Our joint tender equips forestry and farm-survey offices, which photograph plots and tree lines from the air.
We want a small autonomous fixed-wing camera drone with an electric pusher propeller, which follows a route set on a map.

1. Supply 2,000 a year at no more than US$400 each, with battery and camera.
2. Carry our standard camera, pointing straight down: 45 g, 34 mm long, 19 mm wide and 46 mm high, with a 12 mm lens that stands out 4 mm below.
3. Fly 45 minutes on one charge at a mean draw of 20 W, and cover 25 km of track. Our chargers serve 7.4 V lithium packs.
4. Weigh 450 g ready to fly.
5. Fit our vehicle lockers fully assembled: 850 x 750 x 240 mm.
6. One person launches it by hand. It lands on rough grass, and the propeller must survive.
7. Withstand a turn at 4 g, taken as 20 N of lift on the wing.
8. The wing comes off without tools, so that technicians can lift out the electronics. Its lock must not depend on the operator remembering to close it.
9. Battery and memory card are changed in the field without tools.
10. Start and stop controls sit on the outside. Stop must cut the motor's power without relying on software, and steering must stay live.
11. Routes are loaded through a mini-USB B lead. Telemetry reaches our 915 MHz ground stations.
12. It flies in dry weather only.
13. Replacement motors, servos and batteries must be available from the open trade.

The maker builds model aircraft and assembles them by hand. The tooling budget covers aluminium moulds, but not stamping dies.

The designer's answer:

**What 20 N, 45 minutes and rough grass ask**

A 7.4 V, 2.2 Ah pack holds 16.3 Wh. Flying 45 minutes at 20 W takes 15 Wh, or 92% of it. The pack weighs 115 g and the camera 45 g, so the airframe has to be light.

The locker allows a one-piece wing. A span of 768 mm gives 8.3 dm² in plan and needs no joint. At a lift coefficient of 1, this wing makes 20 N at about 20 m/s. I use that speed for the control loads too.

**Where the propeller turns, and how the wing stays on**

| Question | Chosen | Alternative | Why it loses |
|---|---|---|---|
| Propeller | 127 mm, direct drive, on a pylon | 178 mm, slower | With the same gap to the boom, its tip would reach 249 mm; the locker allows 240 |
| Roll control | Rudder, with outer wing panels raised 19.5° | Ailerons | Two more 9 g servos, and leads across a removable wing |
| Wing fixing | Rear hook and powered front latch | Hand clip, or screws | A clip can be forgotten; screws need a tool |
| Airframe | Moulded bead foam | Balsa ribs and film | Too many hours by hand for US$400 |

The pylon puts the propeller behind and above the launching hand. Its lowest tip is 72 mm above the belly line, so a belly landing keeps it off shorter grass; taller grass can reach it and has to be tried. The shaft's rear end is tilted up 6.5°. This lifts the propeller's centre 4.6 mm away from the boom and points the thrust line down toward the balance point.

**Foam where it is cheap, hard parts where it would crush**

The fuselage is two halves, parted on the plane of symmetry and glued over pegs. The foam is a dense grade, so wing and pod are cored to 3.2 mm walls. Four flush skins close the wing. The belly is thicker along its seam, where the plane lands. The camera window sits about 4.5 mm above the belly's surface.

A carbon tube, 4 mm outside and 3 mm inside, crosses the centre wing. At 20 N the moment in the middle is about 1.7 N m. If the tube took all of it, it would see 1,730 / 4.3 = 400 MPa, which pultruded carbon, usually good for 600 MPa or more, can carry. The tube stops just short of the bend to the outer panels. Foam alone takes about 0.7 N m there, so the wing needs a load test.

A 6 mm tube stiffens the boom. A tail load of 3.6 N (a lift coefficient of 0.5 at 20 m/s) at 300 mm gives 1,080 / 11 = 98 MPa in it.

**A lock that the operator doesn't close**

A 3 mm plywood keel hooks round a dowel at the wing's rear. A servo arm closes over its nose. The lift acts 71 mm ahead of the dowel and the arm holds about 105 mm ahead, so the arm takes 20 x 71 / 105 = 13.5 N. This force bends the arm but doesn't turn it. The arm is 2.5 mm thick and sees about 30 MPa, where damp PA6-GF30 bears roughly 100 MPa. Two cheeks widen the keel's nose to 9 mm under it.

Propeller thrust would slide the hook off its dowel, so a lug on the keel bears on a hard saddle plate. If the wing is laid on level and unhooked, the hook's ramped foot slides it forward, and the lug keeps it too high for the latch.

**Rudder and elevator**

The need is dynamic pressure at 20 m/s (245 Pa) over the whole flap.

| Axis | Needed at hinge | Lasting torque | Stall torque |
|---|---|---|---|
| Elevator, ±15° | 0.036 N m | 0.083 N m | 0.25 N m |
| Rudder, ±25° | 0.018 N m | 0.05 N m | 0.15 N m |

The elevator's servo sits in the fin, 53 mm from its horn, so a plain 1 mm wire is stiff enough: it buckles at about 33 N, and the stalled servo pushes 17 N. The rudder's servo sits in the pod, and its long wire runs in a sleeve. Both hinges are adhesive film.

The tailplane is large: 0.029 m² x 0.41 m over 0.083 m² x 0.11 m gives a tail volume of 1.3. That allows a rearward balance point, which the short nose makes likely.

**Motor and propeller clamp**

The motor turns 2,700 rpm per volt, or 20,000 rpm unloaded, and is rated at 16,000 rpm. There the propeller needs about 0.02 N m, equal to the motor's lasting torque; the peak is 0.033 N m. Static thrust is about 2.3 N, for a thrust coefficient of 0.1. Two ball bearings carry the 2 mm shaft, and a shoulder on the rotor passes the thrust to the rear one.

A slit collet grips the plain shaft. Its left-hand thread lets the propeller's drag tighten the nut. The motor's plate is bonded to the pylon and to a tenon of the keel, so thrust reaches the lug through wood.

**Two supplies and a stop loop**

The power board splits the battery into two rails. The motor's has a 10 A fuse and a switch. The controls' has a 3 A fuse and a 5 V, 3 A converter. Three stalled servos take 2.1 A of that. A motor fault leaves a glider that still steers.

Stop is a normally closed loop. Pressing it, a broken wire or a loose plug clears the run latch without software.

The elevator's lead lies in a groove along the right side. The motor's three wires go down through the pylon to a plug. Each lead has slack, so the equipment tray can be plugged up above the wing seat. The compass sits in the boom, 250 mm behind the hatch magnets.

**Materials and processes at 2,000 a year**

| Pieces | Material | Process | What it asks of the shape |
|---|---|---|---|
| Fuselage, hatch, wing, tail surfaces | Bead foam | Aluminium moulds | Draft, open pockets |
| Wing skins; hinges | Foam sheet; PET | Steel-rule cutting | Flat outlines |
| Keel, cheeks, motor plate, trays, panel backing | Plywood | Laser | Flat, no bends |
| Saddle plate, cleat, panel | ABS | Laser | Flat, no bends |
| Camera window | Acrylic | Laser | Flat |
| Horns; propeller | PA6; PA6-GF30 | Injection moulding | Holes drilled afterwards |
| Collet, drive washer, nut | Aluminium 6061-T6 | Turning | Round, which also helps balance |
| Pushrods | Stainless steel 304 | Wire bending | One end left straight for setting |
| Pushrod sleeve | ABS tube | Sawing | Straight |
| Three circuit boards | FR4 | Etched and soldered | Flat |

Laser cutting avoids stamping dies. Motor, servos, battery, speed controller, camera, GPS receiver, radio, compass, buttons and carbon sections are bought.

**Assembly and service**

1. Glue boom tube, dowel, window and battery tray into the left half, then close it with the right.
2. Fit cleat, saddle plate and latch servo.
3. Hook each pushrod into its servo arm on the bench, and glue the servos in from the side.
4. Fit the tail, and lock the rods with servos and flaps at neutral.
5. Fit radio and camera, lower the equipment tray in, and screw on the panel.
6. Build the wing with its motor, hook it on, and fit the latch arm.
7. Strap in the battery, fit the card, and close the hatch.

In service the latch opens, the wing tilts off its hook and the motor unplugs. The tray then lifts out through the saddle. The magnetic hatch gives access to battery and card.

**Check against the brief**

The lighter foam and the wing switch named below aren't in the model that follows yet, and both hold up its release.

| Need | Verdict |
|---|---|
| 1. US$400 | Not costed; parts, moulds and assembly hours have to be priced before release; served by moulded foam, laser-cut sheet, direct drive and hobby servos |
| 2. Camera | Fit met; the cradle is 34.8 mm long, its soft liners grip the 19 mm width from 18.4 mm apart, and the 12 mm lens has room; the view past the 14 mm belly hole is to be tested |
| 3. 45 min, 20 W, 25 km | To be tested; 11 m/s would give 30 km, with 8% of the charge left |
| 4. 450 g | Missed; estimated at 516 g before wires and glue, of which about 280 g is bought. The other 236 g must lose 66 g, plus what wires and glue weigh, first through a lighter foam grade (the foam is 181 g at 150 kg/m³; 95 kg/m³ would save just the 66 g); its density has to be worked out, and it leaves the wing's bend weaker for the load test, and the belly weaker for landing trials on rough grass |
| 5. Locker | Met; 768 x 655 x 206 mm in 850 x 750 x 240 mm |
| 6. Launch and landing | To be tested; the throw must reach flying speed, near 10 m/s at 516 g, and the propeller must survive grass taller than 72 mm |
| 7. 20 N | To be tested; tube and latch hold on paper, the foam at the bend is unproven |
| 8. Wing | Tool-free removal met while the latch servo has power; automatic locking missed, since a wing put on nose first can be latched unhooked and the switch against this has still to be placed; the latch itself is to be tested |
| 9. Battery and card | Battery met; strap, plug and hatch open by hand. Card to be tested; it stands only 1 mm proud, just behind the opening |
| 10. Start and stop | Controls met; stop circuit to be tested, also for live steering, which has its own rail |
| 11. USB and telemetry | Socket met; radio range to be tested |
| 12. Dry weather | Met; the cooling openings are unsealed |
| 13. Trade parts | Met for servos and batteries; the servos are glued in, so changing one is a bench job. Not shown for the motor: its screws are shut inside the pylon, so a new motor must fit the old base's 7 mm bore. Before release, either an open source for that fit must be found or the pylon must give access to the screws |

The excess mass has a price in flight. At 516 g the wing stalls near 10 m/s, close to the 11 m/s cruise. If 3 W feeds the electronics and 40% of the rest becomes thrust power, 20 W needs a lift-to-drag ratio of about 8.

Three more points stay open. The balance point is estimated near half the chord, with the neutral point near three quarters; both need a flight check. The compass is only about 95 mm from the centre of the motor's rotor and 60 mm from the motor's wires, and must be tested with the motor running. A wing put on nose first can still be latched unhooked, but its rear then stands about 14 mm high, which the operator must notice. Such a wing can come off in flight, so a switch under its rear, in series with the stop loop, must keep the motor dead until the hook is home. It costs two wires and a few grams, which have to be saved on top of the 66 g, and must be tested against opening in flight. Its place has to be worked out: the hook's foot moves about 8 mm forward under the keel as the wing comes off, and the switch must stay closed through the hook's 0.4 mm of play.

design.py (build123d, millimetres) builds the pieces and their assembly, and ends with product, the parts list, where each made piece names the folder of its shop programs. Part 1 of 3:

FILE: design.py
"""Autonomous foam camera plane: pod and boom, polyhedral wing, T-tail, pusher motor on a pylon.

x runs forward from the elevator's trailing edge, y to the left wing, z up from the belly.
"""
import math
from bisect import bisect
from functools import cache
from itertools import accumulate

from build123d import *


LEFT, RIGHT = 1, -1
DRAFT, SEAT_DRAFT, SHUT_OFF_DRAFT = 2, 1, 3.5
GLUE = 0.1  # bond line in foam
WALL = 3.2

# Pod and boom: x, half width, belly, back, height of the widest line, fullness above and below it
POD = [(62, 3.5, 8, 29, 19, 2.4, 2.4), (90, 6, 9, 33, 21, 2.4, 2.4), (130, 8, 10, 35, 22, 2.4, 2.4), (200, 10, 11, 38, 24, 2.4, 2.4),
       (265, 12, 11, 39, 25, 2.4, 2.4),
       (310, 15, 11, 47, 29, 2.4, 2.4), (340, 18, 10, 56, 33, 2.6, 2.6), (370, 21, 9, 80, 40, 3, 2.8),  # the back behind the wing
       (405, 24, 7, 109, 48, 3.8, 3), (450, 26, 4, 113, 54, 4, 3.3), (500, 26, 1, 110, 55, 3.4, 3.4), (541, 25, 0, 101, 50, 2.7, 3.2),
       (590, 22, 1, 88, 44, 2.5, 2.8), (620, 17, 5, 76, 39, 2.4, 2.5), (641, 11, 14, 60, 36, 2.2, 2.2), (650, 6.5, 21, 48, 34, 2, 2),
       (654, 3, 28, 40, 34, 2, 2), (655, 1, 32, 36, 34, 2, 2)]
POD_SECTIONS, OUTSIDE = 48, 30

# Fin: z, leading edge, half thickness
FIN = [(23, 176, 6.4), (29, 180, 7), (34, 176, 6.3), (40, 167, 5.6), (48, 158, 5.2), (100, 128, 5.2), (140, 104, 5.2), (152, 101, 5.2)]
FIN_TOP, FIN_EDGE_X, FIN_EDGE_SWEEP, FIN_WEDGE, FIN_FLAT, RUDDER_THICK = 148, 7, 11, 2.5, 10, 7
TENON_X, TENON_LENGTH, TENON_HEIGHT, HEEL_X, HEEL_Z = 70, 44, 2.5, 78, 120
RUDDER_X, RUDDER_FOOT, RUDDER_TOP, RUDDER_SWEEP, RUDDER_GAP, RUDDER_HEEL = 70, 8, 109, 7.5, 1.5, 24
RUDDER_LIFT = 2.5  # the rudder's foot stands above the boom's end, which takes the landing
FIN_BLEND, FIN_BLEND_X = [(139, 10.5, 3.6), (143, 11, 4.9), (146, 11.6, 6.6), (148, 12, 9.2)], 91  # under the tailplane: z, half length, half width
RUDDER_THROW, ELEVATOR_THROW, LATCH_THROW = 25, 15, 90

# Tailplane: y, leading edge, share of the full thickness
TAIL = [(0, 100, 1), (20, 99, 1), (80, 92, 1), (135, 82, 1), (150, 76, 1), (156, 68, 0.9), (160, 54, 0.6)]
TAIL_THICK, ELEVATOR_X, ELEVATOR_SPAN, ELEVATOR_CORNER, ELEVATOR_EDGE = 6, 30, 322, 10, 3
HINGE_GAP, HINGE_LAND, FILM = 0.5, 1, 0.05  # hinges of self-adhesive film
ELEVATOR_HINGE, RUDDER_HINGE, RUDDER_HINGE_AT = (16, 296), (13, 93), 52.5  # width, length

# Wing; the section in hundredths of the chord, from the leading edge and the flat underside
WING_X, WING_Z, CHORD, WING_BREAK, DIHEDRAL, WING_EDGE = 513, 107.5, 126, 129, 19.5, 2.5  # trailing edge
TIP_X, TIP_CHORD, TIP_Y, TIP_RAKE, TIP_LIFT, WASHOUT = 506, 84, 357, 26, 1, 3
NOSE_HEIGHT = 3.6
UPPER = [(1.25, 5.6), (5, 8.1), (10, 9.9), (20, 12), (30, 12.8), (40, 12.7), (50, 11.9), (60, 10.6), (80, 6.8)]
LOWER = [(1.25, 1.9), (5, 0.8), (10, 0.25), (20, 0)]
WING_ROWS = [(0, 1), (0.99, 1), (1, 0.8), (1.005, 0.5)]  # share of the outer panel, share of the full thickness
AILERON_AT, AILERON_FROM, AILERON_GROOVE = 79, 0.15, 3.5
PATCH_WIDTH, PATCH_BACK, PATCH_THICK = 38, 8, 0.2
SPAR_X, SPAR_D, SPAR_BORE, SPAR_LENGTH = 475, 4, 3, 250
# The wing is cored from below between ribs, and closed by flush skins
CORE_CHORD, SPAR_WEB, CENTRE_BAYS, OUTER_BAYS = (10, 72), (25.8, 34.6), [(16, 69), (72, 124)], [(0.03, 0.32), (0.335, 0.625), (0.64, 0.93)]
SKIN_THICK, SKIN_CHORD, CENTRE_SKIN, OUTER_SKIN = 1.5, (8, 73.8), (13, 127), (0.015, 0.945)

# Pylon: x, half width, top
PYLON = [(378, 12.5, 143), (400, 12.5, 141.5), (437, 11.5, 138), (460, 10, 135), (480, 8, 130), (494, 5.5, 125), (504, 2.5, 117)]
THRUST_LINE, MOTOR_X, MOTOR_Z = 6.5, 386, 130.5
PYLON_CORE, PYLON_CORE_TOP = (414, 456, 13), 130  # from x, to x, width
WELL_WIDTH, WIRE_WELL, SCREW_WELL = 13, (403.5, 120), (389, 137.2)  # for the motor's wires and its screws' heads: to x, top
# The motor's plate is bonded to the pylon's rear face and to a tenon of the keel, which rises inside the pylon
MOTOR_TENON, MOTOR_SHOULDER, KEEL_HORN = 12, 9.5, (402, 424)  # the shoulder's depth below the shaft; x where the keel's top falls again

# Wing seat
SADDLE_THICK, SADDLE_REAR, SADDLE_FRONT, SADDLE_WIDTH, SADDLE_REAR_WIDTH = 1.5, 405, 518, 40, 28
SADDLE_Z = WING_Z - SADDLE_THICK
SADDLE_SCREW_X, SADDLE_SCREW_Y, CLEAT_REAR, CLEAT_THICK, LATCH_NOTCH_X = 514, 15, 503, 5, 511
SEAT_OPENING, SADDLE_SHOULDER, SLOT_PLAY = (428, 496, 14), 422, 0.3  # for the equipment tray: from x, to x, half width
DOWEL_X, DOWEL_Z, DOWEL_D, DOWEL_LENGTH = 404, 99, 3, 28
KEEL_THICK, KEEL_REAR, KEEL_STEPS = 3, 400, [(491, 121), (505.5, 114.5)]  # steps: to x, top
KEEL_LUG, LUG_LOW, KEEL_HEEL, KEEL_LOW, LEAD_IN = (501, 504.5), 102, 420, 104, 1
HOOK_FRONT, HOOK_TIP, HOOK_FOOT, HOOK_LOW, HOOK_PLAY = 414, 96, (407, 410.5), 87.5, 0.4

# Hatch and the marks on the pod's sides
HATCH_Z, HATCH_FOOT_X, HATCH_LEAN, HATCH_CORNER, HATCH_SEAM = 60, 545, 7, 19, 0.5
MAGNET_X, MAGNET_Y, MAGNET_D, MAGNET_HEIGHT = 588, 14.5, 6, 3
SPIGOT_REAR, SPIGOT_DEPTH, HATCH_ROOMS = 584, 3, [(535, 580, 25.2, 83), (534, 572, 34, 71), (588, 613, 14, 74)]  # from x, to x, width, top
RECESS_AT, RECESS_D, RECESS_FLOOR = (525, 90), 7, 16
DIMPLE_AT, DIMPLE_LENGTH, DIMPLE_D, DIMPLE_Y, INLET_AT, INLET_D = (623, 27), 11, 13, 20, (622, 28), 2.5
LEAD_SLOT_AT, LEAD_SLOT = (436, 37.5), (23, 7.5)
CONNECTOR_AT, CONNECTOR, CONNECTOR_FLOOR = (206, 32), (35, 7.6, 2.8), 6
# Way of the elevator servo's lead along the right side: x, z, floor of the groove
FIN_GROOVE = [(75, 115, 2.2), (95, 89, 3), (116, 65, 3.2), (135, 48, 3.2), (152, 36, 3.2), (170, 30, 5.5), (190, 31, 6.2)]
BOOM_GROOVE = [(222, 32, 7), (260, 31, 9.2), (310, 33, 13), (340, 34, 16.3), (370, 36, 19.3), (409, 37, 22.3), (430, 37, 23.3)]
GROOVE_WIDTH = 1.6

# Inside each half
HOLLOW, HATCH_WAY, FINGER_WAY = (130, 640), (544, 622, 11), (543, 580, 18.5)  # from x, to x, half width
BAY_DEPTH, BATTERY_FLOOR, BATTERY_ROOM, RADIO_SEAT, DECK_Z = 15, 18, 11.1, 19, 102.5
CAMERA_X, CAMERA_Z, CAMERA, LENS_D, LENS_LENGTH = 526, 12, (34, 19, 46), 12, 4
CRADLE_STOP, CRADLE_CHEEK, CRADLE_RIBS = 22, 32, (-11, 11)  # tops of the end stops and of the ribs beside the camera
LINER_WIDTH, LINER_THICK, LINER_SQUEEZE = 6, 1.5, 0.3  # soft foam tape on the ribs grips the camera's sides
CARD, CARD_AT, CARD_PROUD = (1, 11, 15), 13, 1  # microSD, in the camera's top, next to the hatch
PAD, PAD_SIZE, TRAY_X, TRAY_PADS = 2, (20, 16), 462, (41, 77)  # hook-and-loop pads
TRAY, TRAY_Z, TRAY_THICK, TRAY_PLAY = (66, 70), 54, 1.5, 0.4
COMPASS, COMPASS_AT = (14, 13, 3), (338, 9, 41.5)
# Ribs, bulkheads and seats that stand in the hollow: x from, x to, z from, z to, and how far they stay from the joint
LANDS = [(120, 136, 0, 50, 0), (134, 172, 20, 50, 0), (190, 202, 20, 50, 0), (198, 202, 0, 30, 0), (297, 301, 0, 35, 0), (362, 378, 0, 28, 0),  # boom tube and sleeve
         (385, 503, DECK_Z, 120, 0), (399, 409, 94, 120, 0),  # deck and dowel block
         (499, 545, 94, 120, 0), (514, 520, 79.5, 96, 0), (518, 532, 83, 100, 12.5),  # latch servo
         (TRAY_X - 7, TRAY_X + 7, -5, TRAY_Z - TRAY[1] / 2 - TRAY_PLAY, 0),  # ledge of the equipment tray
         *((CAMERA_X + x - LINER_WIDTH / 2, CAMERA_X + x + LINER_WIDTH / 2, -5, CRADLE_CHEEK, CAMERA[1] / 2 - LINER_SQUEEZE + LINER_THICK) for x in CRADLE_RIBS),  # camera
         (545, 557, -5, BATTERY_FLOOR, 0), (608, 612, -5, BATTERY_FLOOR, 0), (HATCH_WAY[1] + 0.9, 635, 42, 58, 0),  # battery tray and stop
         (546, 650, HATCH_Z - 3.5, 85, 0), (582, 594, HATCH_Z - 7, 70, HATCH_WAY[2]),  # hatch rim and magnets
         (612, 640, 20, 34, BATTERY_ROOM), (632, 650, 0, 70, 0)]  # air inlets and nose
LEFT_LANDS = [*((TRAY_X - PAD_SIZE[0] / 2, TRAY_X + PAD_SIZE[0] / 2, z - PAD_SIZE[1] / 2, z + PAD_SIZE[1] / 2, BAY_DEPTH + PAD) for z in TRAY_PADS),
              *((*sorted(TRAY_X + end * (TRAY[0] / 2 + TRAY_PLAY + k) for k in (0, WALL)), 45, 65, BAY_DEPTH - 3) for end in (-1, 1)),  # the tray's pads and guides
              (518, 538, 37, 53, RADIO_SEAT), (326, 345, 31, 52, COMPASS_AT[1] - WALL),  # radio and compass
              (258, 384, 21.5, 31.5, 8.5), (382, 411.5, 26, 45, 0), (381, 414.2, 5, 45.7, 6.3)]  # sleeve and rudder servo
RIGHT_LANDS = [(170, 228, 20, 50, 2.8), (391, 402, 31, 40, 14.2)]  # under the elevator's lead and connector, and the rudder servo
BELLY = [(376, 15), (450, 10.5), (507, 7.2)]  # x, top: the belly is twice as thick along its seam, where the plane lands
THROAT, THROAT_DEPTH = (389, 416), 7  # for the motor's plug and the wing's hook
PEGS, PEG_D, PEG_HEIGHT = [(122, 72), (196, 29), (TRAY_X, 11.5), (551, 10), (639, 42)], 6, 1.5
TUBE_REAR, TUBE_LENGTH, TUBE_Z, TUBE_D, TUBE_BORE = 110, 268, 20, 6, 5  # boom stiffener
WINDOW, WINDOW_Z, BELLY_HOLE = (22, 18, 1.5), 5, 14

# Panel, about its own middle; levels are distances from the plane of symmetry
PANEL_X, PANEL_Z, PANEL_TILT, PANEL_SEAT, PANEL_SIZE, PANEL_CORNER, PANEL_THICK = 485, 55, 5.5, 24, (57, 66), 9, 2
PANEL_SCREWS, BUTTON_PITCH, BUTTON_V, LAMP_PITCH, LAMP_V, USB_V = (44, 52), 18, -14.5, 17.5, 17.5, 7
BACKING_THICK, BACKING_INSET, PANEL_WINDOW = 4, 1, (37, 50)
USB_SHELL, USB_HEIGHT = (7.7, 3.9), 9.2  # mini-USB B receptacle
BUTTON_THREAD, BUTTON_BEZEL, BUTTON_CAP, BUTTON_TRAVEL, BUTTON_SPACER = 12, 17.5, 12, 1.5, 7
BOARD_THICK, PANEL_BOARD = 1, (35, 48)
SCREW_CLEAR, SCREW_PILOT, M2_CLEAR = 2.4, 1.5, 2.2
CLEAT_PILOT = 1.75  # for a 2.2 tapping screw in ABS

# Autopilot, tray and bought electronics
AUTOPILOT_Z, AUTOPILOT, AUTOPILOT_HOLES, SPACER_HEIGHT = 68, (62, 40), (54, 32), 3
SERVO_PORT_U, SERVO_PORT_PITCH, PIN_PITCH, PH_PITCH = -25, 3.81, 2.54, 2
# Pins, u, v; no two sockets have the same number of pins
PORTS = {"compass": (5, -17.5, 15.5), "receiver": (6, -3.5, 15.5), "radio": (4, 9.5, 15.5), "camera": (3, 19.5, 15.5), "power": (8, -14, -15.5), "panel": (10, 8, -15.5)}
PANEL_PORT_V, BUTTON_PADS, BUTTON_LUGS = 21, (11, 0), (-2.5, 0, 2.5)  # lugs: common, normally open, normally closed
HARNESS = ["LAMP1", "START", "+3V3", "GND", "USB_D+", "USB_D-", "VBUS", "LOOP", "STOP", "LAMP2"]
POWER_LINK = ["RUN", "+5V", "+5V", "+5V", "GND", "GND", "GND", "BATTERY"]
POWER_BOARD, POWER_BOARD_X, POWER_PORT_V, WIRE_PADS_U, WIRE_PADS_V = (28, 26), 479, -9.5, (11, -10), (9.5, 4.1)  # pads: battery, speed controller; plus, minus
BATTERY, BATTERY_X, BATTERY_TRAY, BATTERY_TRAY_X, TRAY_EARS = (72, 20, 35), 585, (64, 20), 581, (22, 29)
STRAP_X, STRAP_WIDTH, STRAP_THICK, STRAP_LAP, PULL_TAB = 574, 10, 1, 14, (10, 0.3, 26)
CONTROLLER, CONTROLLER_X, CONTROLLER_Z = (32, 20, 7), 446, 33
RECEIVER, RECEIVER_X, RECEIVER_TOP = (25, 25, 8), 565, HATCH_ROOMS[0][3]
RADIO, RADIO_X, RADIO_Z = (27, 22, 6), 528, 45
BATTERY_PLUG_AT, MOTOR_PLUG_AT = (548, -13, 64), (394, 0, 82)

# 9 g servo with its ears cut off, about the output's axis at the top of the case
SERVO_CASE, SERVO_AXIS, SERVO_COLLAR, SERVO_SPLINE, SERVO_LEAD_Z = (22.8, 12.2, 22.7), 6.1, (11.6, 4), (4.8, 3), -18.7
ARM_TOP, ARM_THICK, ARM_REACH, ARM_HOLES, LINK_HOLE = 8.2, 1.5, 15, (7, 9, 11, 13), 1.05
LATCH_ARM_THICK, ARM_SEAT, ARM_THREAD = 2.5, 7.4, (6.5, 1.5)
ELEVATOR_SERVO_AT, ELEVATOR_ARM = (82, 0, 135), 9
RUDDER_SERVO_AT, RUDDER_ARM = (402, 8.5, 35.5), 9  # in a window of the left side
LATCH_SERVO_AT, LATCH_LEAN = (520.5, 0, 106.3), 18

# Horns and pushrods
HORN_THICK, HORN_REACH, HORN_HOLE, HORN_FLANGE, HORN_TANG, HORN_AT = 1.5, 9, 1.55, (12, 6, 1.2), (8, 2.5), 13
ROD_D, ROD_BEND, ROD_JOG, ROD_TAIL, ROD_END, ROD_KINK, RUDDER_HORN_AT = 1, 1, 4, 4, 5, 7, 20
# Screw-lock connector in each horn, in which the rod is set to length; levels from the horn's middle plane
LOCK_D, LOCK_PIN, LOCK_SEAT, LOCK_BORE_AT, LOCK_TOP, LOCK_SCREW, KEEPER_THICK = 4, 1.5, 0.85, 2.35, 6.35, 4, 1
SLEEVE_D, SLEEVE_BORE, SLEEVE_REAR, SLEEVE_FRONT, SLEEVE_OFFSET = 3.2, 2.2, 120, 380, 0.4
SLEEVE_POSTS, SLEEVE_POST = (127, 196), (12, 10)  # moulded on the boom's left side

# Motor, adapter and propeller: levels along the shaft from the pylon's rear face
MOTOR_D, MOTOR_PLATE_THICK, MOTOR_HOLE_CIRCLE, SHAFT_D = 23, 2, 12, 2
BASE_HEIGHT, CAN_AT, CAN_LENGTH, CAP_HEIGHT, SHAFT_END = 8.5, 11, 12.5, 4.5, 36
STATOR_D, STATOR_AT, STATOR_STACK, MOTOR_BEARING = 18, 13.5, 7, (5, 2.3)
THRUST_SHOULDER_D = 2.8  # the cap's hub passes the propeller's push to the rear bearing's inner ring
BEARING_TUBE_D, GRUB, GRUB_AT = 7, (2.5, 6), 4.2  # a grub screw holds the motor in its base
COLLET_AT, COLLET_D, COLLET_NECK, COLLET_CONE, COLLET_LENGTH, COLLET_BORE_DEPTH, COLLET_SLIT = 29, 6.5, 4.5, (0.5, 5), 21, 8, (0.6, 7.5)
STUD_D, STUD_PITCH, STUD_THREAD = 4, 0.7, 7  # M4 left-hand, so that the propeller's drag tightens the nut
WASHER_AT, WASHER_D, WASHER_FLANGE, WASHER_LENGTH, WASHER_BORE = 30, 11, (14, 2), 7.5, 4.2
HUB_D, HUB_LENGTH, HUB_BORE, PROP_PITCH, PROP_ANGLE, BLADE_EDGE = 11, 7, 4.1, 76, 7, 0.8
BLADE = [(3, 7, 2.4), (10, 9, 2.2), (20, 11.5, 1.8), (36, 13.5, 1.6), (48, 13, 1.4), (57, 10, 1.3), (62, 6, 1.1), (63.5, 2.5, 1)]  # radius, width, thickness
NUT_D, NUT_LENGTH, NUT_DRILL, NUT_DRILL_DEPTH, NUT_THREAD, TOMMY_D, TOMMY_AT = 11, 14, 3.3, 8, 6.5, 1.5, 8.5
CHAMFER = 0.3


def tan(degrees):
    return math.tan(math.radians(degrees))


def frame(origin, x_dir, z_dir):
    return Location(Plane(origin, x_dir, z_dir))


def point(place, x=0, y=0, z=0):
    return (place * Pos(x, y, z)).position


def way(place, x=0, y=0, z=0):
    return (point(place, x, y, z) - place.position).normalized()


# Where the units sit. A flap's x runs aft from its hinge, its z into the foam from the hinge's face.
MOTOR = frame((MOTOR_X, 0, MOTOR_Z), (0, 1, 0), (-1, 0, tan(THRUST_LINE)))
PROP = MOTOR * Pos(0, 0, WASHER_AT + WASHER_LENGTH + HUB_LENGTH / 2) * Rot(0, 0, PROP_ANGLE)
PANEL = frame((PANEL_X, 0, PANEL_Z), (1, 0, -tan(PANEL_TILT)), (0, -1, 0))
PANEL_BOARD_PLACE = PANEL * Pos(0, 0, PANEL_SEAT - BUTTON_SPACER - BOARD_THICK)
PANEL_PORT = PANEL_BOARD_PLACE * Pos(0, PANEL_PORT_V, 0) * Rot(0, 180, 0)
TRAY_PLACE = frame((TRAY_X, BAY_DEPTH, TRAY_Z), (1, 0, 0), (0, -1, 0))
AUTOPILOT_PLACE = TRAY_PLACE * Pos(0, AUTOPILOT_Z - TRAY_Z, TRAY_THICK + SPACER_HEIGHT)
CONTROLLER_PLACE = TRAY_PLACE * Pos(CONTROLLER_X - TRAY_X, CONTROLLER_Z - TRAY_Z, TRAY_THICK + PAD)
POWER_PLACE = CONTROLLER_PLACE * Pos(POWER_BOARD_X - CONTROLLER_X, 0, 0)
RADIO_PLACE = frame((RADIO_X, RADIO_SEAT - PAD, RADIO_Z), (1, 0, 0), (0, -1, 0))
ELEVATOR_SERVO = Pos(ELEVATOR_SERVO_AT)
RUDDER_SERVO = frame(RUDDER_SERVO_AT, (1, 0, 0), (0, 1, 0))  # its y points down
LATCH_SERVO = frame(LATCH_SERVO_AT, (-1, 0, tan(LATCH_LEAN)), (tan(LATCH_LEAN), 0, 1))
ELEVATOR = frame((ELEVATOR_X, 0, FIN_TOP + TAIL_THICK), (-1, 0, 0), (0, 0, -1))
ELEVATOR_WEDGE = (TAIL_THICK - ELEVATOR_EDGE) / ELEVATOR_X
ELEVATOR_HORN = ELEVATOR * frame((0, LOCK_BORE_AT - ELEVATOR_ARM, TAIL_THICK), (1, 0, -ELEVATOR_WEDGE), (0, -1, 0))
RUDDER_UP = Vector(-tan(RUDDER_SWEEP), 0, 1).normalized()
RUDDER_INWARD = Vector(tan(FIN_WEDGE), -1, tan(FIN_WEDGE) * tan(RUDDER_SWEEP))
RUDDER = frame((RUDDER_X, RUDDER_THICK / 2, RUDDER_FOOT), RUDDER_INWARD.cross(RUDDER_UP), RUDDER_INWARD)  # its y runs down the hinge
RUDDER_HORN = RUDDER * frame((0, -RUDDER_HORN_AT, 0), (1, 0, 0), (0, 1, 0))
ARM_MID = ARM_TOP - ARM_THICK / 2
ELEVATOR_PINS = point(ELEVATOR_SERVO, 0, -ELEVATOR_ARM, ARM_MID), point(ELEVATOR_HORN, 0, HORN_REACH)
RUDDER_PINS = point(RUDDER_SERVO, 0, RUDDER_ARM, ARM_MID), point(RUDDER_HORN, 0, HORN_REACH)
BUTTONS = [(-BUTTON_PITCH / 2, BUTTON_V), (BUTTON_PITCH / 2, BUTTON_V)]  # start, stop
LAMPS = [(-LAMP_PITCH / 2, LAMP_V), (LAMP_PITCH / 2, LAMP_V)]
SERVO_PORTS = [(SERVO_PORT_U, (1.5 - k) * SERVO_PORT_PITCH) for k in range(4)]  # throttle, latch, rudder, elevator
MAGNET_Z = HATCH_Z - MAGNET_Y * tan(SEAT_DRAFT)


def grid(pitches):
    return [(i * pitches[0] / 2, j * pitches[1] / 2) for i in (-1, 1) for j in (-1, 1)]


def motor_holes():
    reach = MOTOR_HOLE_CIRCLE * math.cos(math.radians(45))
    return grid((reach, reach))


def on_motor(down, level):
    spot = point(MOTOR, 0, down, level)
    return spot.X, spot.Z


def lock_place(pins, servo, horn):
    """The connector turns in the horn's hole; its x points along the rod, toward the servo."""
    pin, ahead = way(horn, z=1), pins[0] - way(servo, z=1) * ROD_JOG / 2 - pins[1]
    return frame(pins[1], ahead - pin * ahead.dot(pin), pin)


def pushrod_path(pins, servo, lock, *kinks):
    """Corners of a wire with a Z-bend through the arm's hole, and a straight end through the connector."""
    jog, rear = way(servo, z=1) * ROD_JOG / 2, [point(lock, x, 0, LOCK_BORE_AT) for x in (*kinks, -ROD_END)]
    ahead = (pins[0] - jog - rear[0]).normalized() * ROD_TAIL
    return [pins[0] + jog + ahead, pins[0] + jog, pins[0] - jog, *rear]


ELEVATOR_LOCK, RUDDER_LOCK = lock_place(ELEVATOR_PINS, ELEVATOR_SERVO, ELEVATOR_HORN), lock_place(RUDDER_PINS, RUDDER_SERVO, RUDDER_HORN)
ELEVATOR_ROD = pushrod_path(ELEVATOR_PINS, ELEVATOR_SERVO, ELEVATOR_LOCK)
RUDDER_ROD = pushrod_path(RUDDER_PINS, RUDDER_SERVO, RUDDER_LOCK, ROD_KINK)  # its end is set square to the swept hinge


def sleeve_point(x):
    """The sleeve lies in the middle of the rod's swing: the arm lifts the rod's front, and the horn draws its rear inward."""
    front, rear = RUDDER_ROD[2:4]
    share = (x - rear.X) / (front.X - rear.X)
    return rear + (front - rear) * share + Vector(0, share - 1, share) * SLEEVE_OFFSET


SLEEVE = Location(Plane(sleeve_point(SLEEVE_REAR), z_dir=sleeve_point(SLEEVE_FRONT) - sleeve_point(SLEEVE_REAR)))


# ---------------------------------------------------------------- lofted skins

def faired(rows, count, sizes):
    """Rows at even steps, on curves that pass through the given ones and never overshoot them."""
    steps = [math.dist(a[:sizes], b[:sizes]) for a, b in zip(rows, rows[1:])]
    rates = [[(v - u) / h for u, v in zip(a, b)] for a, b, h in zip(rows, rows[1:], steps)]
    slopes = [rates[0], *([2 * p * q / (p + q) if p * q > 0 else 0 for p, q in zip(a, b)] for a, b in zip(rates, rates[1:])), rates[-1]]
    run, out = [0, *accumulate(steps)], []
    for i in range(count):
        s = run[-1] * i / (count - 1)
        k = min(bisect(run, s), len(steps)) - 1
        t, h = (s - run[k]) / steps[k], steps[k]
        out.append([(1 + 2 * t) * (1 - t) ** 2 * a + t * (1 - t) ** 2 * h * p + t * t * (3 - 2 * t) * b + t * t * (t - 1) * h * q
                    for a, b, p, q in zip(rows[k], rows[k + 1], slopes[k], slopes[k + 1])])
    return out


def arch(points, start, end, count=16):
    """A spline through evenly spaced points of a fine polyline, closed by a straight line."""
    run = [0, *accumulate((b - a).length for a, b in zip(points, points[1:]))]
    places = [(bisect(run, s := run[-1] * k / count) - 1, s) for k in range(1, count)]
    spots = [points[0], *(points[i] + (points[i + 1] - points[i]) * ((s - run[i]) / (run[i + 1] - run[i])) for i, s in places), points[-1]]
    ways = [Vector(v).normalized() * (run[-1] / count) for v in (start, end)]
    return Wire([Edge.make_spline(spots, ways, parameters=list(range(count + 1)), scale=False), Edge.make_line(points[-1], points[0])])


def lines(corners):
    return [Edge.make_line(a, b) for a, b in zip(corners, corners[1:])]


def pod_section(x, wide, low, high, mid, full_above, full_below, side):
    points = []
    for k in range(201):
        turn = k * math.pi / 200
        reach, full = (high - mid, full_above) if k < 100 else (low - mid, full_below)
        y = wide * math.sin(turn) ** (2 / full) if 0 < k < 200 else 0
        points.append(Vector(x, side * y, mid + (reach - math.copysign(y * tan(DRAFT), reach)) * abs(math.cos(turn)) ** (2 / full)))
    return arch(points, (0, side, -tan(DRAFT)), (0, -side, -tan(DRAFT)))


@cache
def pod_skin(side):
    return Solid.make_loft([pod_section(*row, side) for row in faired(POD, POD_SECTIONS, 4)])


def pod_hollow(side):
    rows, inner = faired(POD, POD_SECTIONS, 4), []
    for before, row, after in zip(rows, rows[1:], rows[2:]):
        if HOLLOW[0] - 10 < row[0] < HOLLOW[1] + 3:
            wide, low, high = (WALL * math.hypot(1, (after[k] - before[k]) / (after[0] - before[0])) for k in (1, 2, 3))
            inner.append((row[0], row[1] - wide, row[2] + low, row[3] - high, *row[4:]))
    return Solid.make_loft([pod_section(*row, side) for row in inner])


def fin_edge_x(z):
    return FIN_EDGE_X + (FIN_TOP - z) * tan(FIN_EDGE_SWEEP)


def hinge_x(z):
    return RUDDER_X - (z - RUDDER_FOOT) * tan(RUDDER_SWEEP)


def fin_section(z, nose, thick, side):
    """Half an aerofoil whose rear part is a flat wedge, in line with the rudder's faces."""
    wedge = lambda x: Vector(x, side * (RUDDER_THICK / 2 + (x - hinge_x(z)) * tan(FIN_WEDGE)), z)
    start, rear = wedge(hinge_x(z) + FIN_FLAT), wedge(fin_edge_x(z))
    reach = nose - start.X
    shape = (0.35, (abs(start.Y) + 3 * thick) / 4), (0.65, thick), (0.88, 0.88 * thick), (0.975, 0.6 * thick)
    points = [start, *(Vector(start.X + f * reach, side * t, z) for f, t in shape), Vector(nose, 0, z)]
    ways = [Vector(1, side * tan(FIN_WEDGE), 0) * 0.35 * reach, Vector(0.2, -side * 0.65 * thick, 0)]
    front = Edge.make_spline(points, ways, parameters=list(range(6)), scale=False)
    return Wire([front, *lines([points[-1], Vector(rear.X - 0.1, 0, z), rear, start])])


@cache
def fin_skin(side):
    return Solid.make_loft([fin_section(*row, side) for row in faired(FIN, 24, 2)])


def fin_blend(side):
    """The fin flares out to the tailplane, ahead of the servo."""
    turns = [k * math.pi / 100 for k in range(101)]
    return Solid.make_loft([arch([Vector(FIN_BLEND_X - long * math.cos(turn), side * wide * round(math.sin(turn), 9), z) for turn in turns], (0.1, side, 0), (0.1, -side, 0))
                            for z, long, wide in FIN_BLEND])


def wing_chord(out):
    return CHORD + (TIP_CHORD - CHORD) * out


def wing_point(side, out, back, up, thin=1):
    """out is 0 at the dihedral break and 1 at the tip; back and up are in hundredths of the chord."""
    chord = wing_chord(out)
    y = WING_BREAK + (TIP_Y + TIP_RAKE * back / 100 - WING_BREAK) * out
    mid = NOSE_HEIGHT + (50 * WING_EDGE / chord - NOSE_HEIGHT) * back / 100
    rise = (y - WING_BREAK) * tan(DIHEDRAL) + out * (TIP_LIFT + TIP_CHORD * back / 100 * tan(WASHOUT))
    return Vector(WING_X + (TIP_X - WING_X) * out - chord * back / 100, side * y, WING_Z + rise + chord * (mid + (up - mid) * thin) / 100)


def wing_section(side, out, thin=1):
    edge = 100 * WING_EDGE / wing_chord(out)
    around = [(99.9, edge), *UPPER[::-1], (0, NOSE_HEIGHT), *LOWER]
    steps = [0, *accumulate(math.dist(a, b) ** 0.8 for a, b in zip(around[1:], around[2:]))]
    skin = Edge.make_spline([wing_point(side, out, *p, thin) for p in around], parameters=[-11, *steps])
    return Wire([skin, *lines([wing_point(side, out, *p, thin) for p in (LOWER[-1], (99.9, 0), (100, edge / 2), around[0])])])


def nose_line(back, outward):
    """Points round the centre section's nose, from above to below, at a distance outside its skin."""
    skin = wing_section(LEFT, 0).edges().sort_by(SortBy.LENGTH)[-1]
    spots = [(skin @ (k / 400), skin % (k / 400)) for k in range(401)]
    return [Vector(spot.X - ahead.Z * outward, 0, spot.Z + ahead.X * outward) for spot, ahead in spots if WING_X - spot.X < back]


def wing_stations():
    return [(RIGHT, *row) for row in WING_ROWS[::-1]] + [(LEFT, *row) for row in WING_ROWS]


def pylon_section(x, wide, high):
    points, foot = [], WING_Z + WING_EDGE * 0.6
    for k in range(201):
        turn = k * math.pi / 200
        rise = math.sin(turn) ** 0.45 if 0 < k < 200 else 0
        points.append(Vector(x, wide * (1 - 0.1 * rise) * math.copysign(abs(math.cos(turn)) ** 0.7, math.cos(turn)), foot + (high - foot) * rise))
    return arch(points, (0, -tan(DRAFT), 1), (0, -tan(DRAFT), -1))


def tail_section(y, nose, thin):
    mid, half, rear = FIN_TOP + TAIL_THICK / 2, thin * TAIL_THICK / 2, ELEVATOR_X + HINGE_GAP
    shoulder = nose - 0.25 * (nose - ELEVATOR_X)
    points = [Vector(shoulder + (nose - shoulder) * math.sin(k * math.pi / 8), y, mid + half * math.cos(k * math.pi / 8)) for k in range(9)]
    lean, ahead = half * tan(DRAFT), Vector((nose - shoulder) * math.pi / 8, 0, 0)
    corners = [points[-1], Vector(rear + lean, y, mid - half), Vector(rear, y, mid), Vector(rear + lean, y, mid + half), points[0]]
    return Wire([Edge.make_spline(points, [ahead, -ahead], parameters=list(range(9)), scale=False), *lines(corners)])


def blade_rows():
    """Radius, width, thickness and slope of each section; the slope follows the pitch, eased at the root."""
    return [(r, wide, thick, min(PROP_PITCH / (2 * math.pi * r), 0.5)) for r, wide, thick in faired(BLADE, 14, 2)]


def blade_section(r, wide, thick, slope):
    def surface(side, share):
        bulge = lambda t: (1 - t * t) * (1 + 0.3 * t) * (thick - BLADE_EDGE) * share
        return [Vector(r, -t * wide / 2, side * BLADE_EDGE / 2 - slope * t * wide / 2 - bulge(t)) for t in (-1, -0.5, 0, 0.5, 1)]
    back, face = surface(-1, 1.1), surface(1, 0.1)[::-1]
    return Wire([Edge.make_spline(back), Edge.make_line(back[-1], face[0]), Edge.make_spline(face), Edge.make_line(face[-1], back[0])])


# ---------------------------------------------------------------- moulded pockets

def outline(corners, radius=0):
    with BuildSketch() as sketch:
        area = sum(a[0] * b[1] - b[0] * a[1] for a, b in zip(corners, [*corners[1:], corners[0]]))
        Polygon(*(corners if area > 0 else corners[::-1]), align=None)
        if radius:
            fillet(sketch.vertices(), radius)
    return sketch.face()


def oblong(at, size, radius=0, angle=0):
    return Pos(*at) * Rot(0, 0, angle) * outline([(-size[0] / 2, -size[1] / 2), (size[0] / 2, -size[1] / 2), (size[0] / 2, size[1] / 2), (-size[0] / 2, size[1] / 2)], radius)


def disc(at, d):
    return Pos(*at) * Face(Wire.make_circle(d / 2))


def drafted(shape, plane, floor, mouth, draft=DRAFT):
    """A pocket of this outline at its floor, which widens toward its mouth; both are levels above the plane."""
    wide = shape.outer_wire().offset_2d(abs(mouth - floor) * tan(draft), Kind.INTERSECTION)
    return Solid.make_loft([plane.offset(floor) * shape.outer_wire(), plane.offset(mouth) * wide], ruled=True)


def room(side, shape, depth, draft=DRAFT):
    return drafted(shape, Plane.XZ, -side * depth, side * 0.5, draft)


def recess(side, shape, floor, draft=DRAFT):
    return drafted(shape, Plane.XZ, -side * floor, -side * OUTSIDE, draft)


def servo_outline(place, x0, x1, z0, z1, radius=0):
    return outline([(p.X, p.Z) for p in (point(place, x, 0, z) for x, z in ((x0, z0), (x1, z0), (x1, z1), (x0, z1)))], radius)


def servo_bed(place, top):
    return servo_outline(place, SERVO_AXIS - SERVO_CASE[0] - GLUE, SERVO_AXIS + GLUE, -SERVO_CASE[2] - GLUE, top)


def on_panel(u, v):
    spot = point(PANEL, u, v)
    return spot.X, spot.Z


def groove_rows(path):
    return faired(path, 4 * len(path), 2)


def groove(path, width=GROOVE_WIDTH):
    rows, sections = groove_rows(path), []
    for k, (x, z, floor) in enumerate(rows):
        before, after = rows[max(k - 1, 0)], rows[min(k + 1, len(rows) - 1)]
        across = Vector(before[1] - after[1], 0, after[0] - before[0]).normalized()
        low, high = Vector(x, -floor, z), Vector(x, -floor - 8, z)
        narrow, wide = across * width / 2, across * (width / 2 + 8 * tan(DRAFT))
        sections.append(Wire.make_polygon([low - narrow, low + narrow, high + wide, high - wide]))
    return Solid.make_loft(sections)


def hatch_outline(seam):
    foot, high = HATCH_FOOT_X + seam, 60
    with BuildSketch() as sketch:
        Polygon((foot, HATCH_Z), (POD[-1][0] + 30, HATCH_Z), (POD[-1][0] + 30, HATCH_Z + high), (foot - high * tan(HATCH_LEAN), HATCH_Z + high), align=None)
        fillet(sketch.vertices().sort_by_distance((foot, HATCH_Z))[0], HATCH_CORNER)
    return sketch.face()


def hatch_opening(side, seam=0):
    return recess(side, hatch_outline(seam), 0, SEAT_DRAFT)


def dimple(side):
    with BuildPart() as scoop:
        with BuildSketch(Plane((DIMPLE_AT[0], side * DIMPLE_Y, DIMPLE_AT[1]), (1, -side * 0.22, 0), (0, 0, 1))) as half:
            Ellipse(DIMPLE_LENGTH, DIMPLE_D / 2)
            split(bisect_by=Plane.XZ, keep=Keep.TOP if side == RIGHT else Keep.BOTTOM)
        revolve(axis=Axis((DIMPLE_AT[0], side * DIMPLE_Y, DIMPLE_AT[1]), (1, -side * 0.22, 0)))
    return scoop.part


def fin_top(side):
    """The tailplane's seat with its tenon, and room for the elevator to go down."""
    rear, front, top = TENON_X - TENON_LENGTH / 2, TENON_X + TENON_LENGTH / 2, FIN_TOP + TENON_HEIGHT
    return recess(side, outline([(0, FIN_TOP - 6), (ELEVATOR_X, FIN_TOP - 1.5), (ELEVATOR_X + 3, FIN_TOP), (rear, FIN_TOP), (rear, top),
                                 (front, top), (front, FIN_TOP), (120, FIN_TOP), (120, 160), (0, 160)]), 0, SEAT_DRAFT)


def servo_window(side):
    """The elevator servo sits through the fin, with room above for its arm."""
    x, _, z = ELEVATOR_SERVO_AT
    rear, front, low, top, step = x + SERVO_AXIS - SERVO_CASE[0] - GLUE, x + SERVO_AXIS + GLUE, z - SERVO_CASE[2] - GLUE, z + ARM_TOP + 1.5, x - SERVO_COLLAR[0]
    return recess(side, outline([(rear, low), (front, low), (front, top), (step, top), (step, z + GLUE), (rear, z + GLUE)]), 0, SEAT_DRAFT)


def rudder_notch(side):
    top = HEEL_Z if side == LEFT else RUDDER_TOP + RUDDER_GAP
    above = [(HEEL_X, top), (HEEL_X, 160), (0, 160)] if side == LEFT else [(0, top)]
    return recess(side, outline([(0, 0), (hinge_x(0) + HINGE_GAP, 0), (hinge_x(top) + HINGE_GAP, top), *above]), 0, SEAT_DRAFT)


@cache
def fin_heel():
    """Above the rudder the fin is too thin to halve: the right moulding has its left side too."""
    low, step, front = RUDDER_TOP + RUDDER_GAP + 2 * GLUE, HEEL_Z + 2 * GLUE, HEEL_X - 2 * GLUE
    with BuildPart() as heel:
        add(fin_skin(LEFT))
        add(drafted(outline([(0, low), (hinge_x(low), low), (hinge_x(step), step), (front, step), (front, 160), (0, 160)]), Plane.XZ, -RUDDER_THICK, 0.5, SEAT_DRAFT), mode=Mode.INTERSECT)
        add([fin_top(LEFT), servo_window(LEFT)], mode=Mode.SUBTRACT)
    return heel.part


def sleeve_posts():
    spots = [sleeve_point(x) for x in SLEEVE_POSTS]
    return [drafted(oblong((spot.X, spot.Z), SLEEVE_POST, 3), Plane.XZ, -spot.Y - 0.5, -4, 20) for spot in spots]


def left_pockets():
    """The rudder's servo, sleeve and hinge and the compass all go in from outside."""
    rear, front = sleeve_point(SLEEVE_REAR - 10), sleeve_point(SLEEVE_FRONT + 8)
    bed = Plane((rear + front) / 2, front - rear, (front - rear).cross(Vector(0, 0, -1)))
    x, y, z = RUDDER_SERVO_AT
    case = oblong((x + SERVO_AXIS - SERVO_CASE[0] / 2, z), [v + 2 * GLUE for v in SERVO_CASE[:2]])
    return [drafted(oblong((0, 0), ((front - rear).length, SLEEVE_D + GLUE), 1), bed, -SLEEVE_D / 2, 14),
            recess(LEFT, case, 0, SEAT_DRAFT), recess(LEFT, between(x - 17.5, x + 9, z - ARM_REACH - 1.5, z + 7, 3), y + 1),
            recess(LEFT, oblong(COMPASS_AT[::2], (COMPASS[0] + 3, COMPASS[1] + 2 * GLUE)), COMPASS_AT[1]),
            RUDDER * drafted(oblong((0, -15), (RUDDER_HINGE[0] + 1, 40), 1), Plane.XY, FILM, -4, 30)]  # the boom's end is flat under the hinge


@cache
def outer_pockets(side):
    """What the mould's cavity forms in a fuselage half."""
    cleat_z = SADDLE_Z - CLEAT_THICK
    saddle = [(380, SADDLE_Z), (CLEAT_REAR - GLUE, SADDLE_Z), (CLEAT_REAR - GLUE, cleat_z), (SADDLE_FRONT + GLUE, cleat_z), (SADDLE_FRONT + GLUE, 120), (380, 120)]
    pockets = [hatch_opening(side), recess(side, outline(saddle), 0, SEAT_DRAFT), fin_top(side), rudder_notch(side), servo_window(side),
               recess(side, disc(RECESS_AT, RECESS_D), RECESS_FLOOR), dimple(side), recess(side, disc(INLET_AT, INLET_D), BATTERY_ROOM - 0.5)]
    if side == LEFT:
        return [*pockets, *left_pockets()]
    middle, backing = (PANEL_X, PANEL_Z), [v - 2 * BACKING_INSET + 2 * GLUE for v in PANEL_SIZE]
    return [*pockets,
            recess(side, oblong(middle, [v + 0.4 for v in PANEL_SIZE], PANEL_CORNER, -PANEL_TILT), PANEL_SEAT),
            recess(side, oblong(middle, backing, PANEL_CORNER - BACKING_INSET, -PANEL_TILT), PANEL_SEAT - BACKING_THICK),
            recess(side, oblong(middle, PANEL_WINDOW, 3, -PANEL_TILT), BAY_DEPTH),
            *(recess(side, disc(on_panel(*p), 3), PANEL_SEAT - BACKING_THICK - 1) for p in grid(PANEL_SCREWS)),
            recess(side, oblong(LEAD_SLOT_AT, LEAD_SLOT, 1.5, -3), 20),
            recess(side, oblong(CONNECTOR_AT, (CONNECTOR[0] + 3, CONNECTOR[1] + 2 * GLUE)), CONNECTOR_FLOOR),
            groove(FIN_GROOVE), groove(BOOM_GROOVE)]


def between(x0, x1, z0, z1, radius=0):
    return oblong(((x0 + x1) / 2, (z0 + z1) / 2), (x1 - x0, z1 - z0), radius)


def lands(side):
    standing = [recess(side, between(*box), level or -1) for *box, level in LANDS + (LEFT_LANDS if side == LEFT else RIGHT_LANDS)]
    rear, front = (CAMERA_X + end * (CAMERA[0] / 2 + 0.4) for end in (-1, 1))
    floor = CAMERA_Z - LINER_THICK
    cradle = [(rear - WALL, CRADLE_STOP), (rear, CRADLE_STOP), (rear, floor), (front, floor), (front, CRADLE_STOP), (front + WALL, CRADLE_STOP)]
    standing += [recess(side, outline([(top[0][0], -6), *top, (top[-1][0], -6)]), -1) for top in (cradle, BELLY)]
    if side == RIGHT:
        seat = oblong((PANEL_X, PANEL_Z), [v + 1.5 * WALL for v in PANEL_SIZE], PANEL_CORNER + 1.5, -PANEL_TILT)
        standing += [recess(side, seat, PANEL_SEAT - BACKING_THICK - WALL), groove([(x, z, floor - WALL) for x, z, floor in BOOM_GROOVE], GROOVE_WIDTH + WALL)]
    return standing


@cache
def inner_pockets(side):
    """What the mould's core forms in a fuselage half."""
    with BuildPart() as hollow:
        add(pod_hollow(side))
        for land in lands(side):
            add(land, mode=Mode.SUBTRACT)
    half_servo = SERVO_CASE[1] / 2
    pockets = [*hollow.solids(),
               room(side, between(*HATCH_WAY[:2], HATCH_Z - 8, 110, 1), HATCH_WAY[2], SHUT_OFF_DRAFT),
               room(side, between(*FINGER_WAY[:2], HATCH_Z - 7, 108, 3), FINGER_WAY[2], SHUT_OFF_DRAFT),
               room(side, between(*THROAT, 88, 116, 3), THROAT_DEPTH),
               room(side, between(THROAT[1] - 6, KEEL_HEEL + 2, DECK_Z - 2, 116, 1), KEEL_THICK / 2 + 1),
               room(side, between(*SEAT_OPENING[:2], DECK_Z - 8, 116, 1), SEAT_OPENING[2], SHUT_OFF_DRAFT),
               room(side, between(KEEL_LUG[0] - 1, KEEL_LUG[1], LUG_LOW - 0.5, 116, 1), KEEL_THICK / 2 + 1),
               room(side, servo_bed(LATCH_SERVO, 8), half_servo),
               room(side, disc((DOWEL_X, DOWEL_Z), DOWEL_D + GLUE), DOWEL_LENGTH / 2),
               room(side, oblong((MAGNET_X, MAGNET_Z - MAGNET_HEIGHT / 2 + 1), (MAGNET_D + GLUE, MAGNET_HEIGHT + 2)), MAGNET_Y + MAGNET_D / 2),
               room(side, oblong((CAMERA_X, WINDOW_Z + WINDOW[2] / 2), (WINDOW[0] + GLUE, WINDOW[2] + GLUE)), WINDOW[1] / 2),
               Solid.make_cylinder(BELLY_HOLE / 2, CAMERA_Z + 3, Plane((CAMERA_X, 0, -2), (0, -side, 0), (0, 0, 1))),
               Solid.make_cylinder((TUBE_D + GLUE) / 2, TUBE_LENGTH + 1, Plane((TUBE_REAR - 0.5, 0, TUBE_Z), (0, -side, 0), (1, 0, 0)))]
    if side == RIGHT:
        pockets += [room(side, disc(p, PEG_D + GLUE), PEG_HEIGHT + 0.2) for p in PEGS]
    return pockets


def pegs():
    return [drafted(disc(p, PEG_D), Plane.XZ, PEG_HEIGHT, -0.5) for p in PEGS]


@cache
def fuselage_outside(side):
    with BuildPart() as half:
        add(pod_skin(side))
        add(fin_skin(side))
        add(fin_blend(side))
        if side == LEFT:
            add(sleeve_posts())
        for pocket in outer_pockets(side):
            add(pocket, mode=Mode.SUBTRACT)
    return half.part


# ---------------------------------------------------------------- foam mouldings

def make_right_fuselage():
    with BuildPart() as half:
        add(fuselage_outside(RIGHT))
        for pocket in inner_pockets(RIGHT):
            add(pocket, mode=Mode.SUBTRACT)
        add(fin_heel())
    return half.part


def make_left_fuselage():
    with BuildPart() as half:
        add(fuselage_outside(LEFT))
        for pocket in inner_pockets(LEFT):
            add(pocket, mode=Mode.SUBTRACT)
        add(pegs())
    return half.part


def hatch_spigot():
    return drafted(between(SPIGOT_REAR, HATCH_WAY[1] - 0.3, 0.3 - HATCH_WAY[2], HATCH_WAY[2] - 0.3, 2), Plane.XY, HATCH_Z - SPIGOT_DEPTH, HATCH_Z + 1)


def hatch_pockets():
    return [*(drafted(between(rear, front, -wide / 2, wide / 2, 2), Plane.XY, top, HATCH_Z - SPIGOT_DEPTH - 1) for rear, front, wide, top in HATCH_ROOMS),
            *(drafted(disc((MAGNET_X, side * MAGNET_Y), MAGNET_D + GLUE), Plane.XY, MAGNET_Z + MAGNET_HEIGHT, HATCH_Z - 1) for side in (LEFT, RIGHT))]


def make_hatch():
    with BuildPart() as hatch:
        add([pod_skin(side) & hatch_opening(side, HATCH_SEAM) for side in (LEFT, RIGHT)])
        add(hatch_spigot())
        add(hatch_pockets(), mode=Mode.SUBTRACT)
    return hatch.part


@cache
def wing_outside():
    with BuildPart() as pylon:
        add(Solid.make_loft([pylon_section(*row) for row in faired(PYLON, 12, 3)]))
        split(bisect_by=Plane(MOTOR), keep=Keep.BOTTOM)
    with BuildPart() as wing:
        add(Solid.make_loft([wing_section(*station) for station in wing_stations()], ruled=True))
        add(pylon.part)
    return wing.part


def aileron_groove(side):
    """The moulding's hinge groove for an aileron that this plane doesn't cut free."""
    corners = (AILERON_AT - 5, -1), (AILERON_AT - 0.5, AILERON_GROOVE), (AILERON_AT + 0.5, AILERON_GROOVE), (AILERON_AT + 5, -1)
    return Solid.make_loft([Wire.make_polygon([wing_point(side, out, *p) for p in corners]) for out in (AILERON_FROM, 1.02)], ruled=True)

def wing_bay(side, ends, front, rear, centre):
    """The core between two ribs; ends are distances from the middle in the centre panel, and shares of the outer one."""
    sections = []
    for end, lean in zip(ends, (1, -1)):
        out = 0 if centre else end
        wall = 100 * WALL / wing_chord(out)
        height = lambda back: next(a[1] + (b[1] - a[1]) * (back - a[0]) / (b[0] - a[0]) for a, b in zip(UPPER, UPPER[1:]) if back <= b[0]) - wall
        shift = lambda up: Vector(0, side * ((end - WING_BREAK) * centre + lean * up * wing_chord(out) / 100 * tan(DRAFT)), 0)
        spot = lambda back, up: wing_point(side, out, back, up) + shift(up)
        roof = [spot(back, height(back)) for back in (front + 0.5, *(back for back, _ in UPPER if front < back < rear), rear - 0.5)]
        sections.append(Wire([Edge.make_spline(roof), *lines([roof[-1], spot(rear, -1), spot(front, -1), roof[0]])]))
    return Solid.make_loft(sections, ruled=True)


def skin_corners(side, centre):
    (front, rear), (inner, outer) = SKIN_CHORD, CENTRE_SKIN if centre else OUTER_SKIN
    spot = lambda end, back: wing_point(side, 0, back, 0) + Vector(0, side * (end - WING_BREAK), 0) if centre else wing_point(side, end, back, 0)
    return [spot(inner, front), spot(outer, front), spot(outer, rear), spot(inner, rear)]


def skin_plane(side, centre):
    """The mean plane of the underside there; its z points up on the left wing and down on the right."""
    a, b, c, d = skin_corners(side, centre)
    normal = (c - a).cross(d - b).normalized()
    return Plane((a + b + c + d) / 4, normal.cross(b + c - a - d) * -1, normal)


def skin_outline(centre):
    plane = skin_plane(LEFT, centre)
    return outline([(p.X, p.Y) for p in map(plane.to_local_coords, skin_corners(LEFT, centre))], 3)


def skin_place(side, centre):
    return Location(skin_plane(side, centre)) * Pos(0, 0, 0 if side == LEFT else -SKIN_THICK)


def skin_rebate(side, centre):
    seat = (skin_place(side, centre) * Pos(0, 0, SKIN_THICK if side == LEFT else 0) * skin_outline(centre).outer_wire().offset_2d(0.3))
    wide = (skin_place(side, centre) * Pos(0, 0, SKIN_THICK if side == LEFT else 0) * skin_outline(centre).outer_wire().offset_2d(0.5))
    return Solid.make_loft([seat, Pos(0, 0, -4) * wide], ruled=True)


@cache
def wing_pockets():
    """What the lower half of the mould forms in the wing."""
    below, rear, (body, neck) = WING_Z - 1, MOTOR_X - 8, KEEL_STEPS
    single, triple, horn = KEEL_THICK + GLUE, 3 * KEEL_THICK + GLUE, on_motor(-MOTOR_TENON / 2, 0)[1] + GLUE
    slots = [(rear, WIRE_WELL[0], WELL_WIDTH, WIRE_WELL[1], SHUT_OFF_DRAFT), (rear - 1, SCREW_WELL[0], WELL_WIDTH, SCREW_WELL[1], SHUT_OFF_DRAFT),
             (MOTOR_X, PYLON_CORE[0] + 2, single, horn, SEAT_DRAFT), (KEEL_HORN[0], body[0] + GLUE, single, body[1], SEAT_DRAFT),
             (body[0] - 1, neck[0] + 1, triple, neck[1], SEAT_DRAFT), (neck[0] - GLUE, WING_X + 2, triple, body[1] - 2, SHUT_OFF_DRAFT)]
    return [*(drafted(between(x0, x1, -wide / 2, wide / 2), Plane.XY, top, below, draft) for x0, x1, wide, top, draft in slots),
            drafted(oblong((SPAR_X, 0), (SPAR_D + GLUE, SPAR_LENGTH + 1)), Plane.XY, WING_Z + SKIN_THICK + SPAR_D, below),
            drafted(between(*PYLON_CORE[:2], -PYLON_CORE[2] / 2, PYLON_CORE[2] / 2, 3), Plane.XY, PYLON_CORE_TOP, below),
            aileron_groove(LEFT), aileron_groove(RIGHT),
            *(wing_bay(side, ends, *chord, True) for side in (LEFT, RIGHT) for ends in CENTRE_BAYS for chord in ((CORE_CHORD[0], SPAR_WEB[0]), (SPAR_WEB[1], CORE_CHORD[1]))),
            *(wing_bay(side, ends, *CORE_CHORD, False) for side in (LEFT, RIGHT) for ends in OUTER_BAYS),
            *(skin_rebate(side, centre) for side in (LEFT, RIGHT) for centre in (True, False))]


def make_wing():
    with BuildPart() as wing:
        add(wing_outside())
        for pocket in wing_pockets():
            add(pocket, mode=Mode.SUBTRACT)
    return wing.part


def make_centre_skin():
    with BuildPart() as skin:
        extrude(skin_outline(True), amount=SKIN_THICK)
    return skin.part


def make_outer_skin():
    with BuildPart() as skin:
        extrude(skin_outline(False), amount=SKIN_THICK)
    return skin.part


def make_tailplane():
    rows = [(-y, *rest) for y, *rest in TAIL[:0:-1]] + TAIL
    with BuildPart() as tailplane:
        add(Solid.make_loft([tail_section(*row) for row in rows], ruled=True))
        add(drafted(oblong((TENON_X, 0), (TENON_LENGTH + 2 * GLUE, 2 * FIN[-1][2] + 2 * GLUE)), Plane.XY, FIN_TOP + TENON_HEIGHT, FIN_TOP - 1), mode=Mode.SUBTRACT)
    return tailplane.part


def flap_profile(chord, thick, wedge, throw):
    """Flat on the hinge's side, and bevelled on the other so that it can swing."""
    bevel = HINGE_GAP + (thick - HINGE_LAND) * tan(throw + 5)
    return [(HINGE_GAP, 0), (chord, 0), (chord, thick - wedge * chord), (bevel, thick - wedge * bevel), (HINGE_GAP + 0.1, HINGE_LAND)]


def horn_slot(place):
    tang = oblong((HORN_AT, 0), (HORN_TANG[0] + GLUE, HORN_THICK + GLUE))
    return place * drafted(tang, Plane.XZ, HORN_TANG[1], -0.5, 10)


def make_elevator():
    with BuildPart() as elevator:
        with BuildSketch() as plan:
            with Locations((-2, 0)):
                Rectangle(ELEVATOR_X + 2, ELEVATOR_SPAN, align=(Align.MIN, Align.CENTER))
            fillet(plan.vertices().group_by(Axis.X)[-1], ELEVATOR_CORNER)
        extrude(amount=TAIL_THICK, taper=10)
        with BuildSketch(Plane.XZ):
            Polygon(*flap_profile(ELEVATOR_X + 1, TAIL_THICK, ELEVATOR_WEDGE, ELEVATOR_THROW), align=None)
        extrude(amount=ELEVATOR_SPAN, both=True, mode=Mode.INTERSECT)
        add(horn_slot(ELEVATOR.inverse() * ELEVATOR_HORN), mode=Mode.SUBTRACT)
    return elevator.part


def make_rudder():
    def local(x, z):
        spot = point(RUDDER.inverse(), x, 0, z)
        return spot.X, spot.Y
    foot = RUDDER_FOOT + RUDDER_LIFT
    heel = local(fin_edge_x(foot), foot)
    with BuildPart() as rudder:
        with BuildSketch() as plan:
            add(outline([heel, local(RUDDER_X + 3, foot), local(hinge_x(RUDDER_TOP) + 3, RUDDER_TOP), local(fin_edge_x(RUDDER_TOP) + 1, RUDDER_TOP)]))
            fillet(plan.vertices().sort_by_distance(heel)[0], RUDDER_HEEL)
        extrude(amount=RUDDER_THICK, taper=3)
        with BuildSketch(Plane.XZ):
            Polygon(*flap_profile(50, RUDDER_THICK, tan(2 * FIN_WEDGE), RUDDER_THROW), align=None)
        extrude(amount=2 * RUDDER_TOP, both=True, mode=Mode.INTERSECT)
        add(horn_slot(RUDDER.inverse() * RUDDER_HORN), mode=Mode.SUBTRACT)
    return rudder.part


# ---------------------------------------------------------------- controls

def hinge_strip(size):
    with BuildPart() as strip:
        with BuildSketch():
            RectangleRounded(*size, 1)
        extrude(amount=FILM)
    return strip.part


def make_elevator_hinge():
    return hinge_strip(ELEVATOR_HINGE)


def make_rudder_hinge():
    return hinge_strip(RUDDER_HINGE)


def make_horn():
    """x runs aft from the hinge line, y up from the flap's face."""
    length, wide, thick = HORN_FLANGE
    with BuildPart() as horn:
        with BuildSketch() as blade:
            top = HORN_REACH + 2.4
            Polygon((HORN_AT - length / 2 + 1, thick / 2), (HORN_AT + length / 2 - 1, thick / 2), (2, top), (-2.4, top), (-2.4, HORN_REACH - 3), align=None)
            fillet(blade.vertices().filter_by(lambda v: v.Y > thick), 1.5)
            with Locations((HORN_AT, -HORN_TANG[1])):
                Rectangle(HORN_TANG[0], HORN_TANG[1] + thick, align=(Align.CENTER, Align.MIN))
            with Locations((0, HORN_REACH)):
                Circle(HORN_HOLE / 2, mode=Mode.SUBTRACT)
        extrude(amount=HORN_THICK / 2, both=True)
        with BuildSketch():
            with Locations((HORN_AT, thick / 2)):
                Rectangle(length, thick)
        extrude(amount=wide / 2, both=True, taper=SEAT_DRAFT)
    return horn.part


def bent_wire(corners):
    """Straights and arcs through the corners, with the arm's hole as the origin."""
    origin = (corners[1] + corners[2]) / 2
    with BuildPart() as wire:
        with BuildLine() as path:
            start = corners[0] - origin
            for before, corner, after in zip(corners, corners[1:], corners[2:]):
                came, goes = (corner - before).normalized(), (after - corner).normalized()
                short = ROD_BEND * tan(came.get_angle(goes) / 2)
                Line(start, corner - origin - came * short)
                start = corner - origin + goes * short
                TangentArc(corner - origin - came * short, start, tangent=came)
            Line(start, corners[-1] - origin)
        with BuildSketch(Plane(corners[0] - origin, z_dir=corners[1] - corners[0])):
            Circle(ROD_D / 2)
        sweep(path=path.wire())
    return wire.part


def make_elevator_pushrod():
    return bent_wire(ELEVATOR_ROD)


def make_rudder_pushrod():
    return bent_wire(RUDDER_ROD)


def tube(d, bore, length):
    with BuildPart() as part:
        with BuildSketch():
            Circle(d / 2)
            if bore:
                Circle(bore / 2, mode=Mode.SUBTRACT)
        extrude(amount=length)
    return part.part


def make_pushrod_sleeve():
    return tube(SLEEVE_D, SLEEVE_BORE, SLEEVE_FRONT - SLEEVE_REAR)
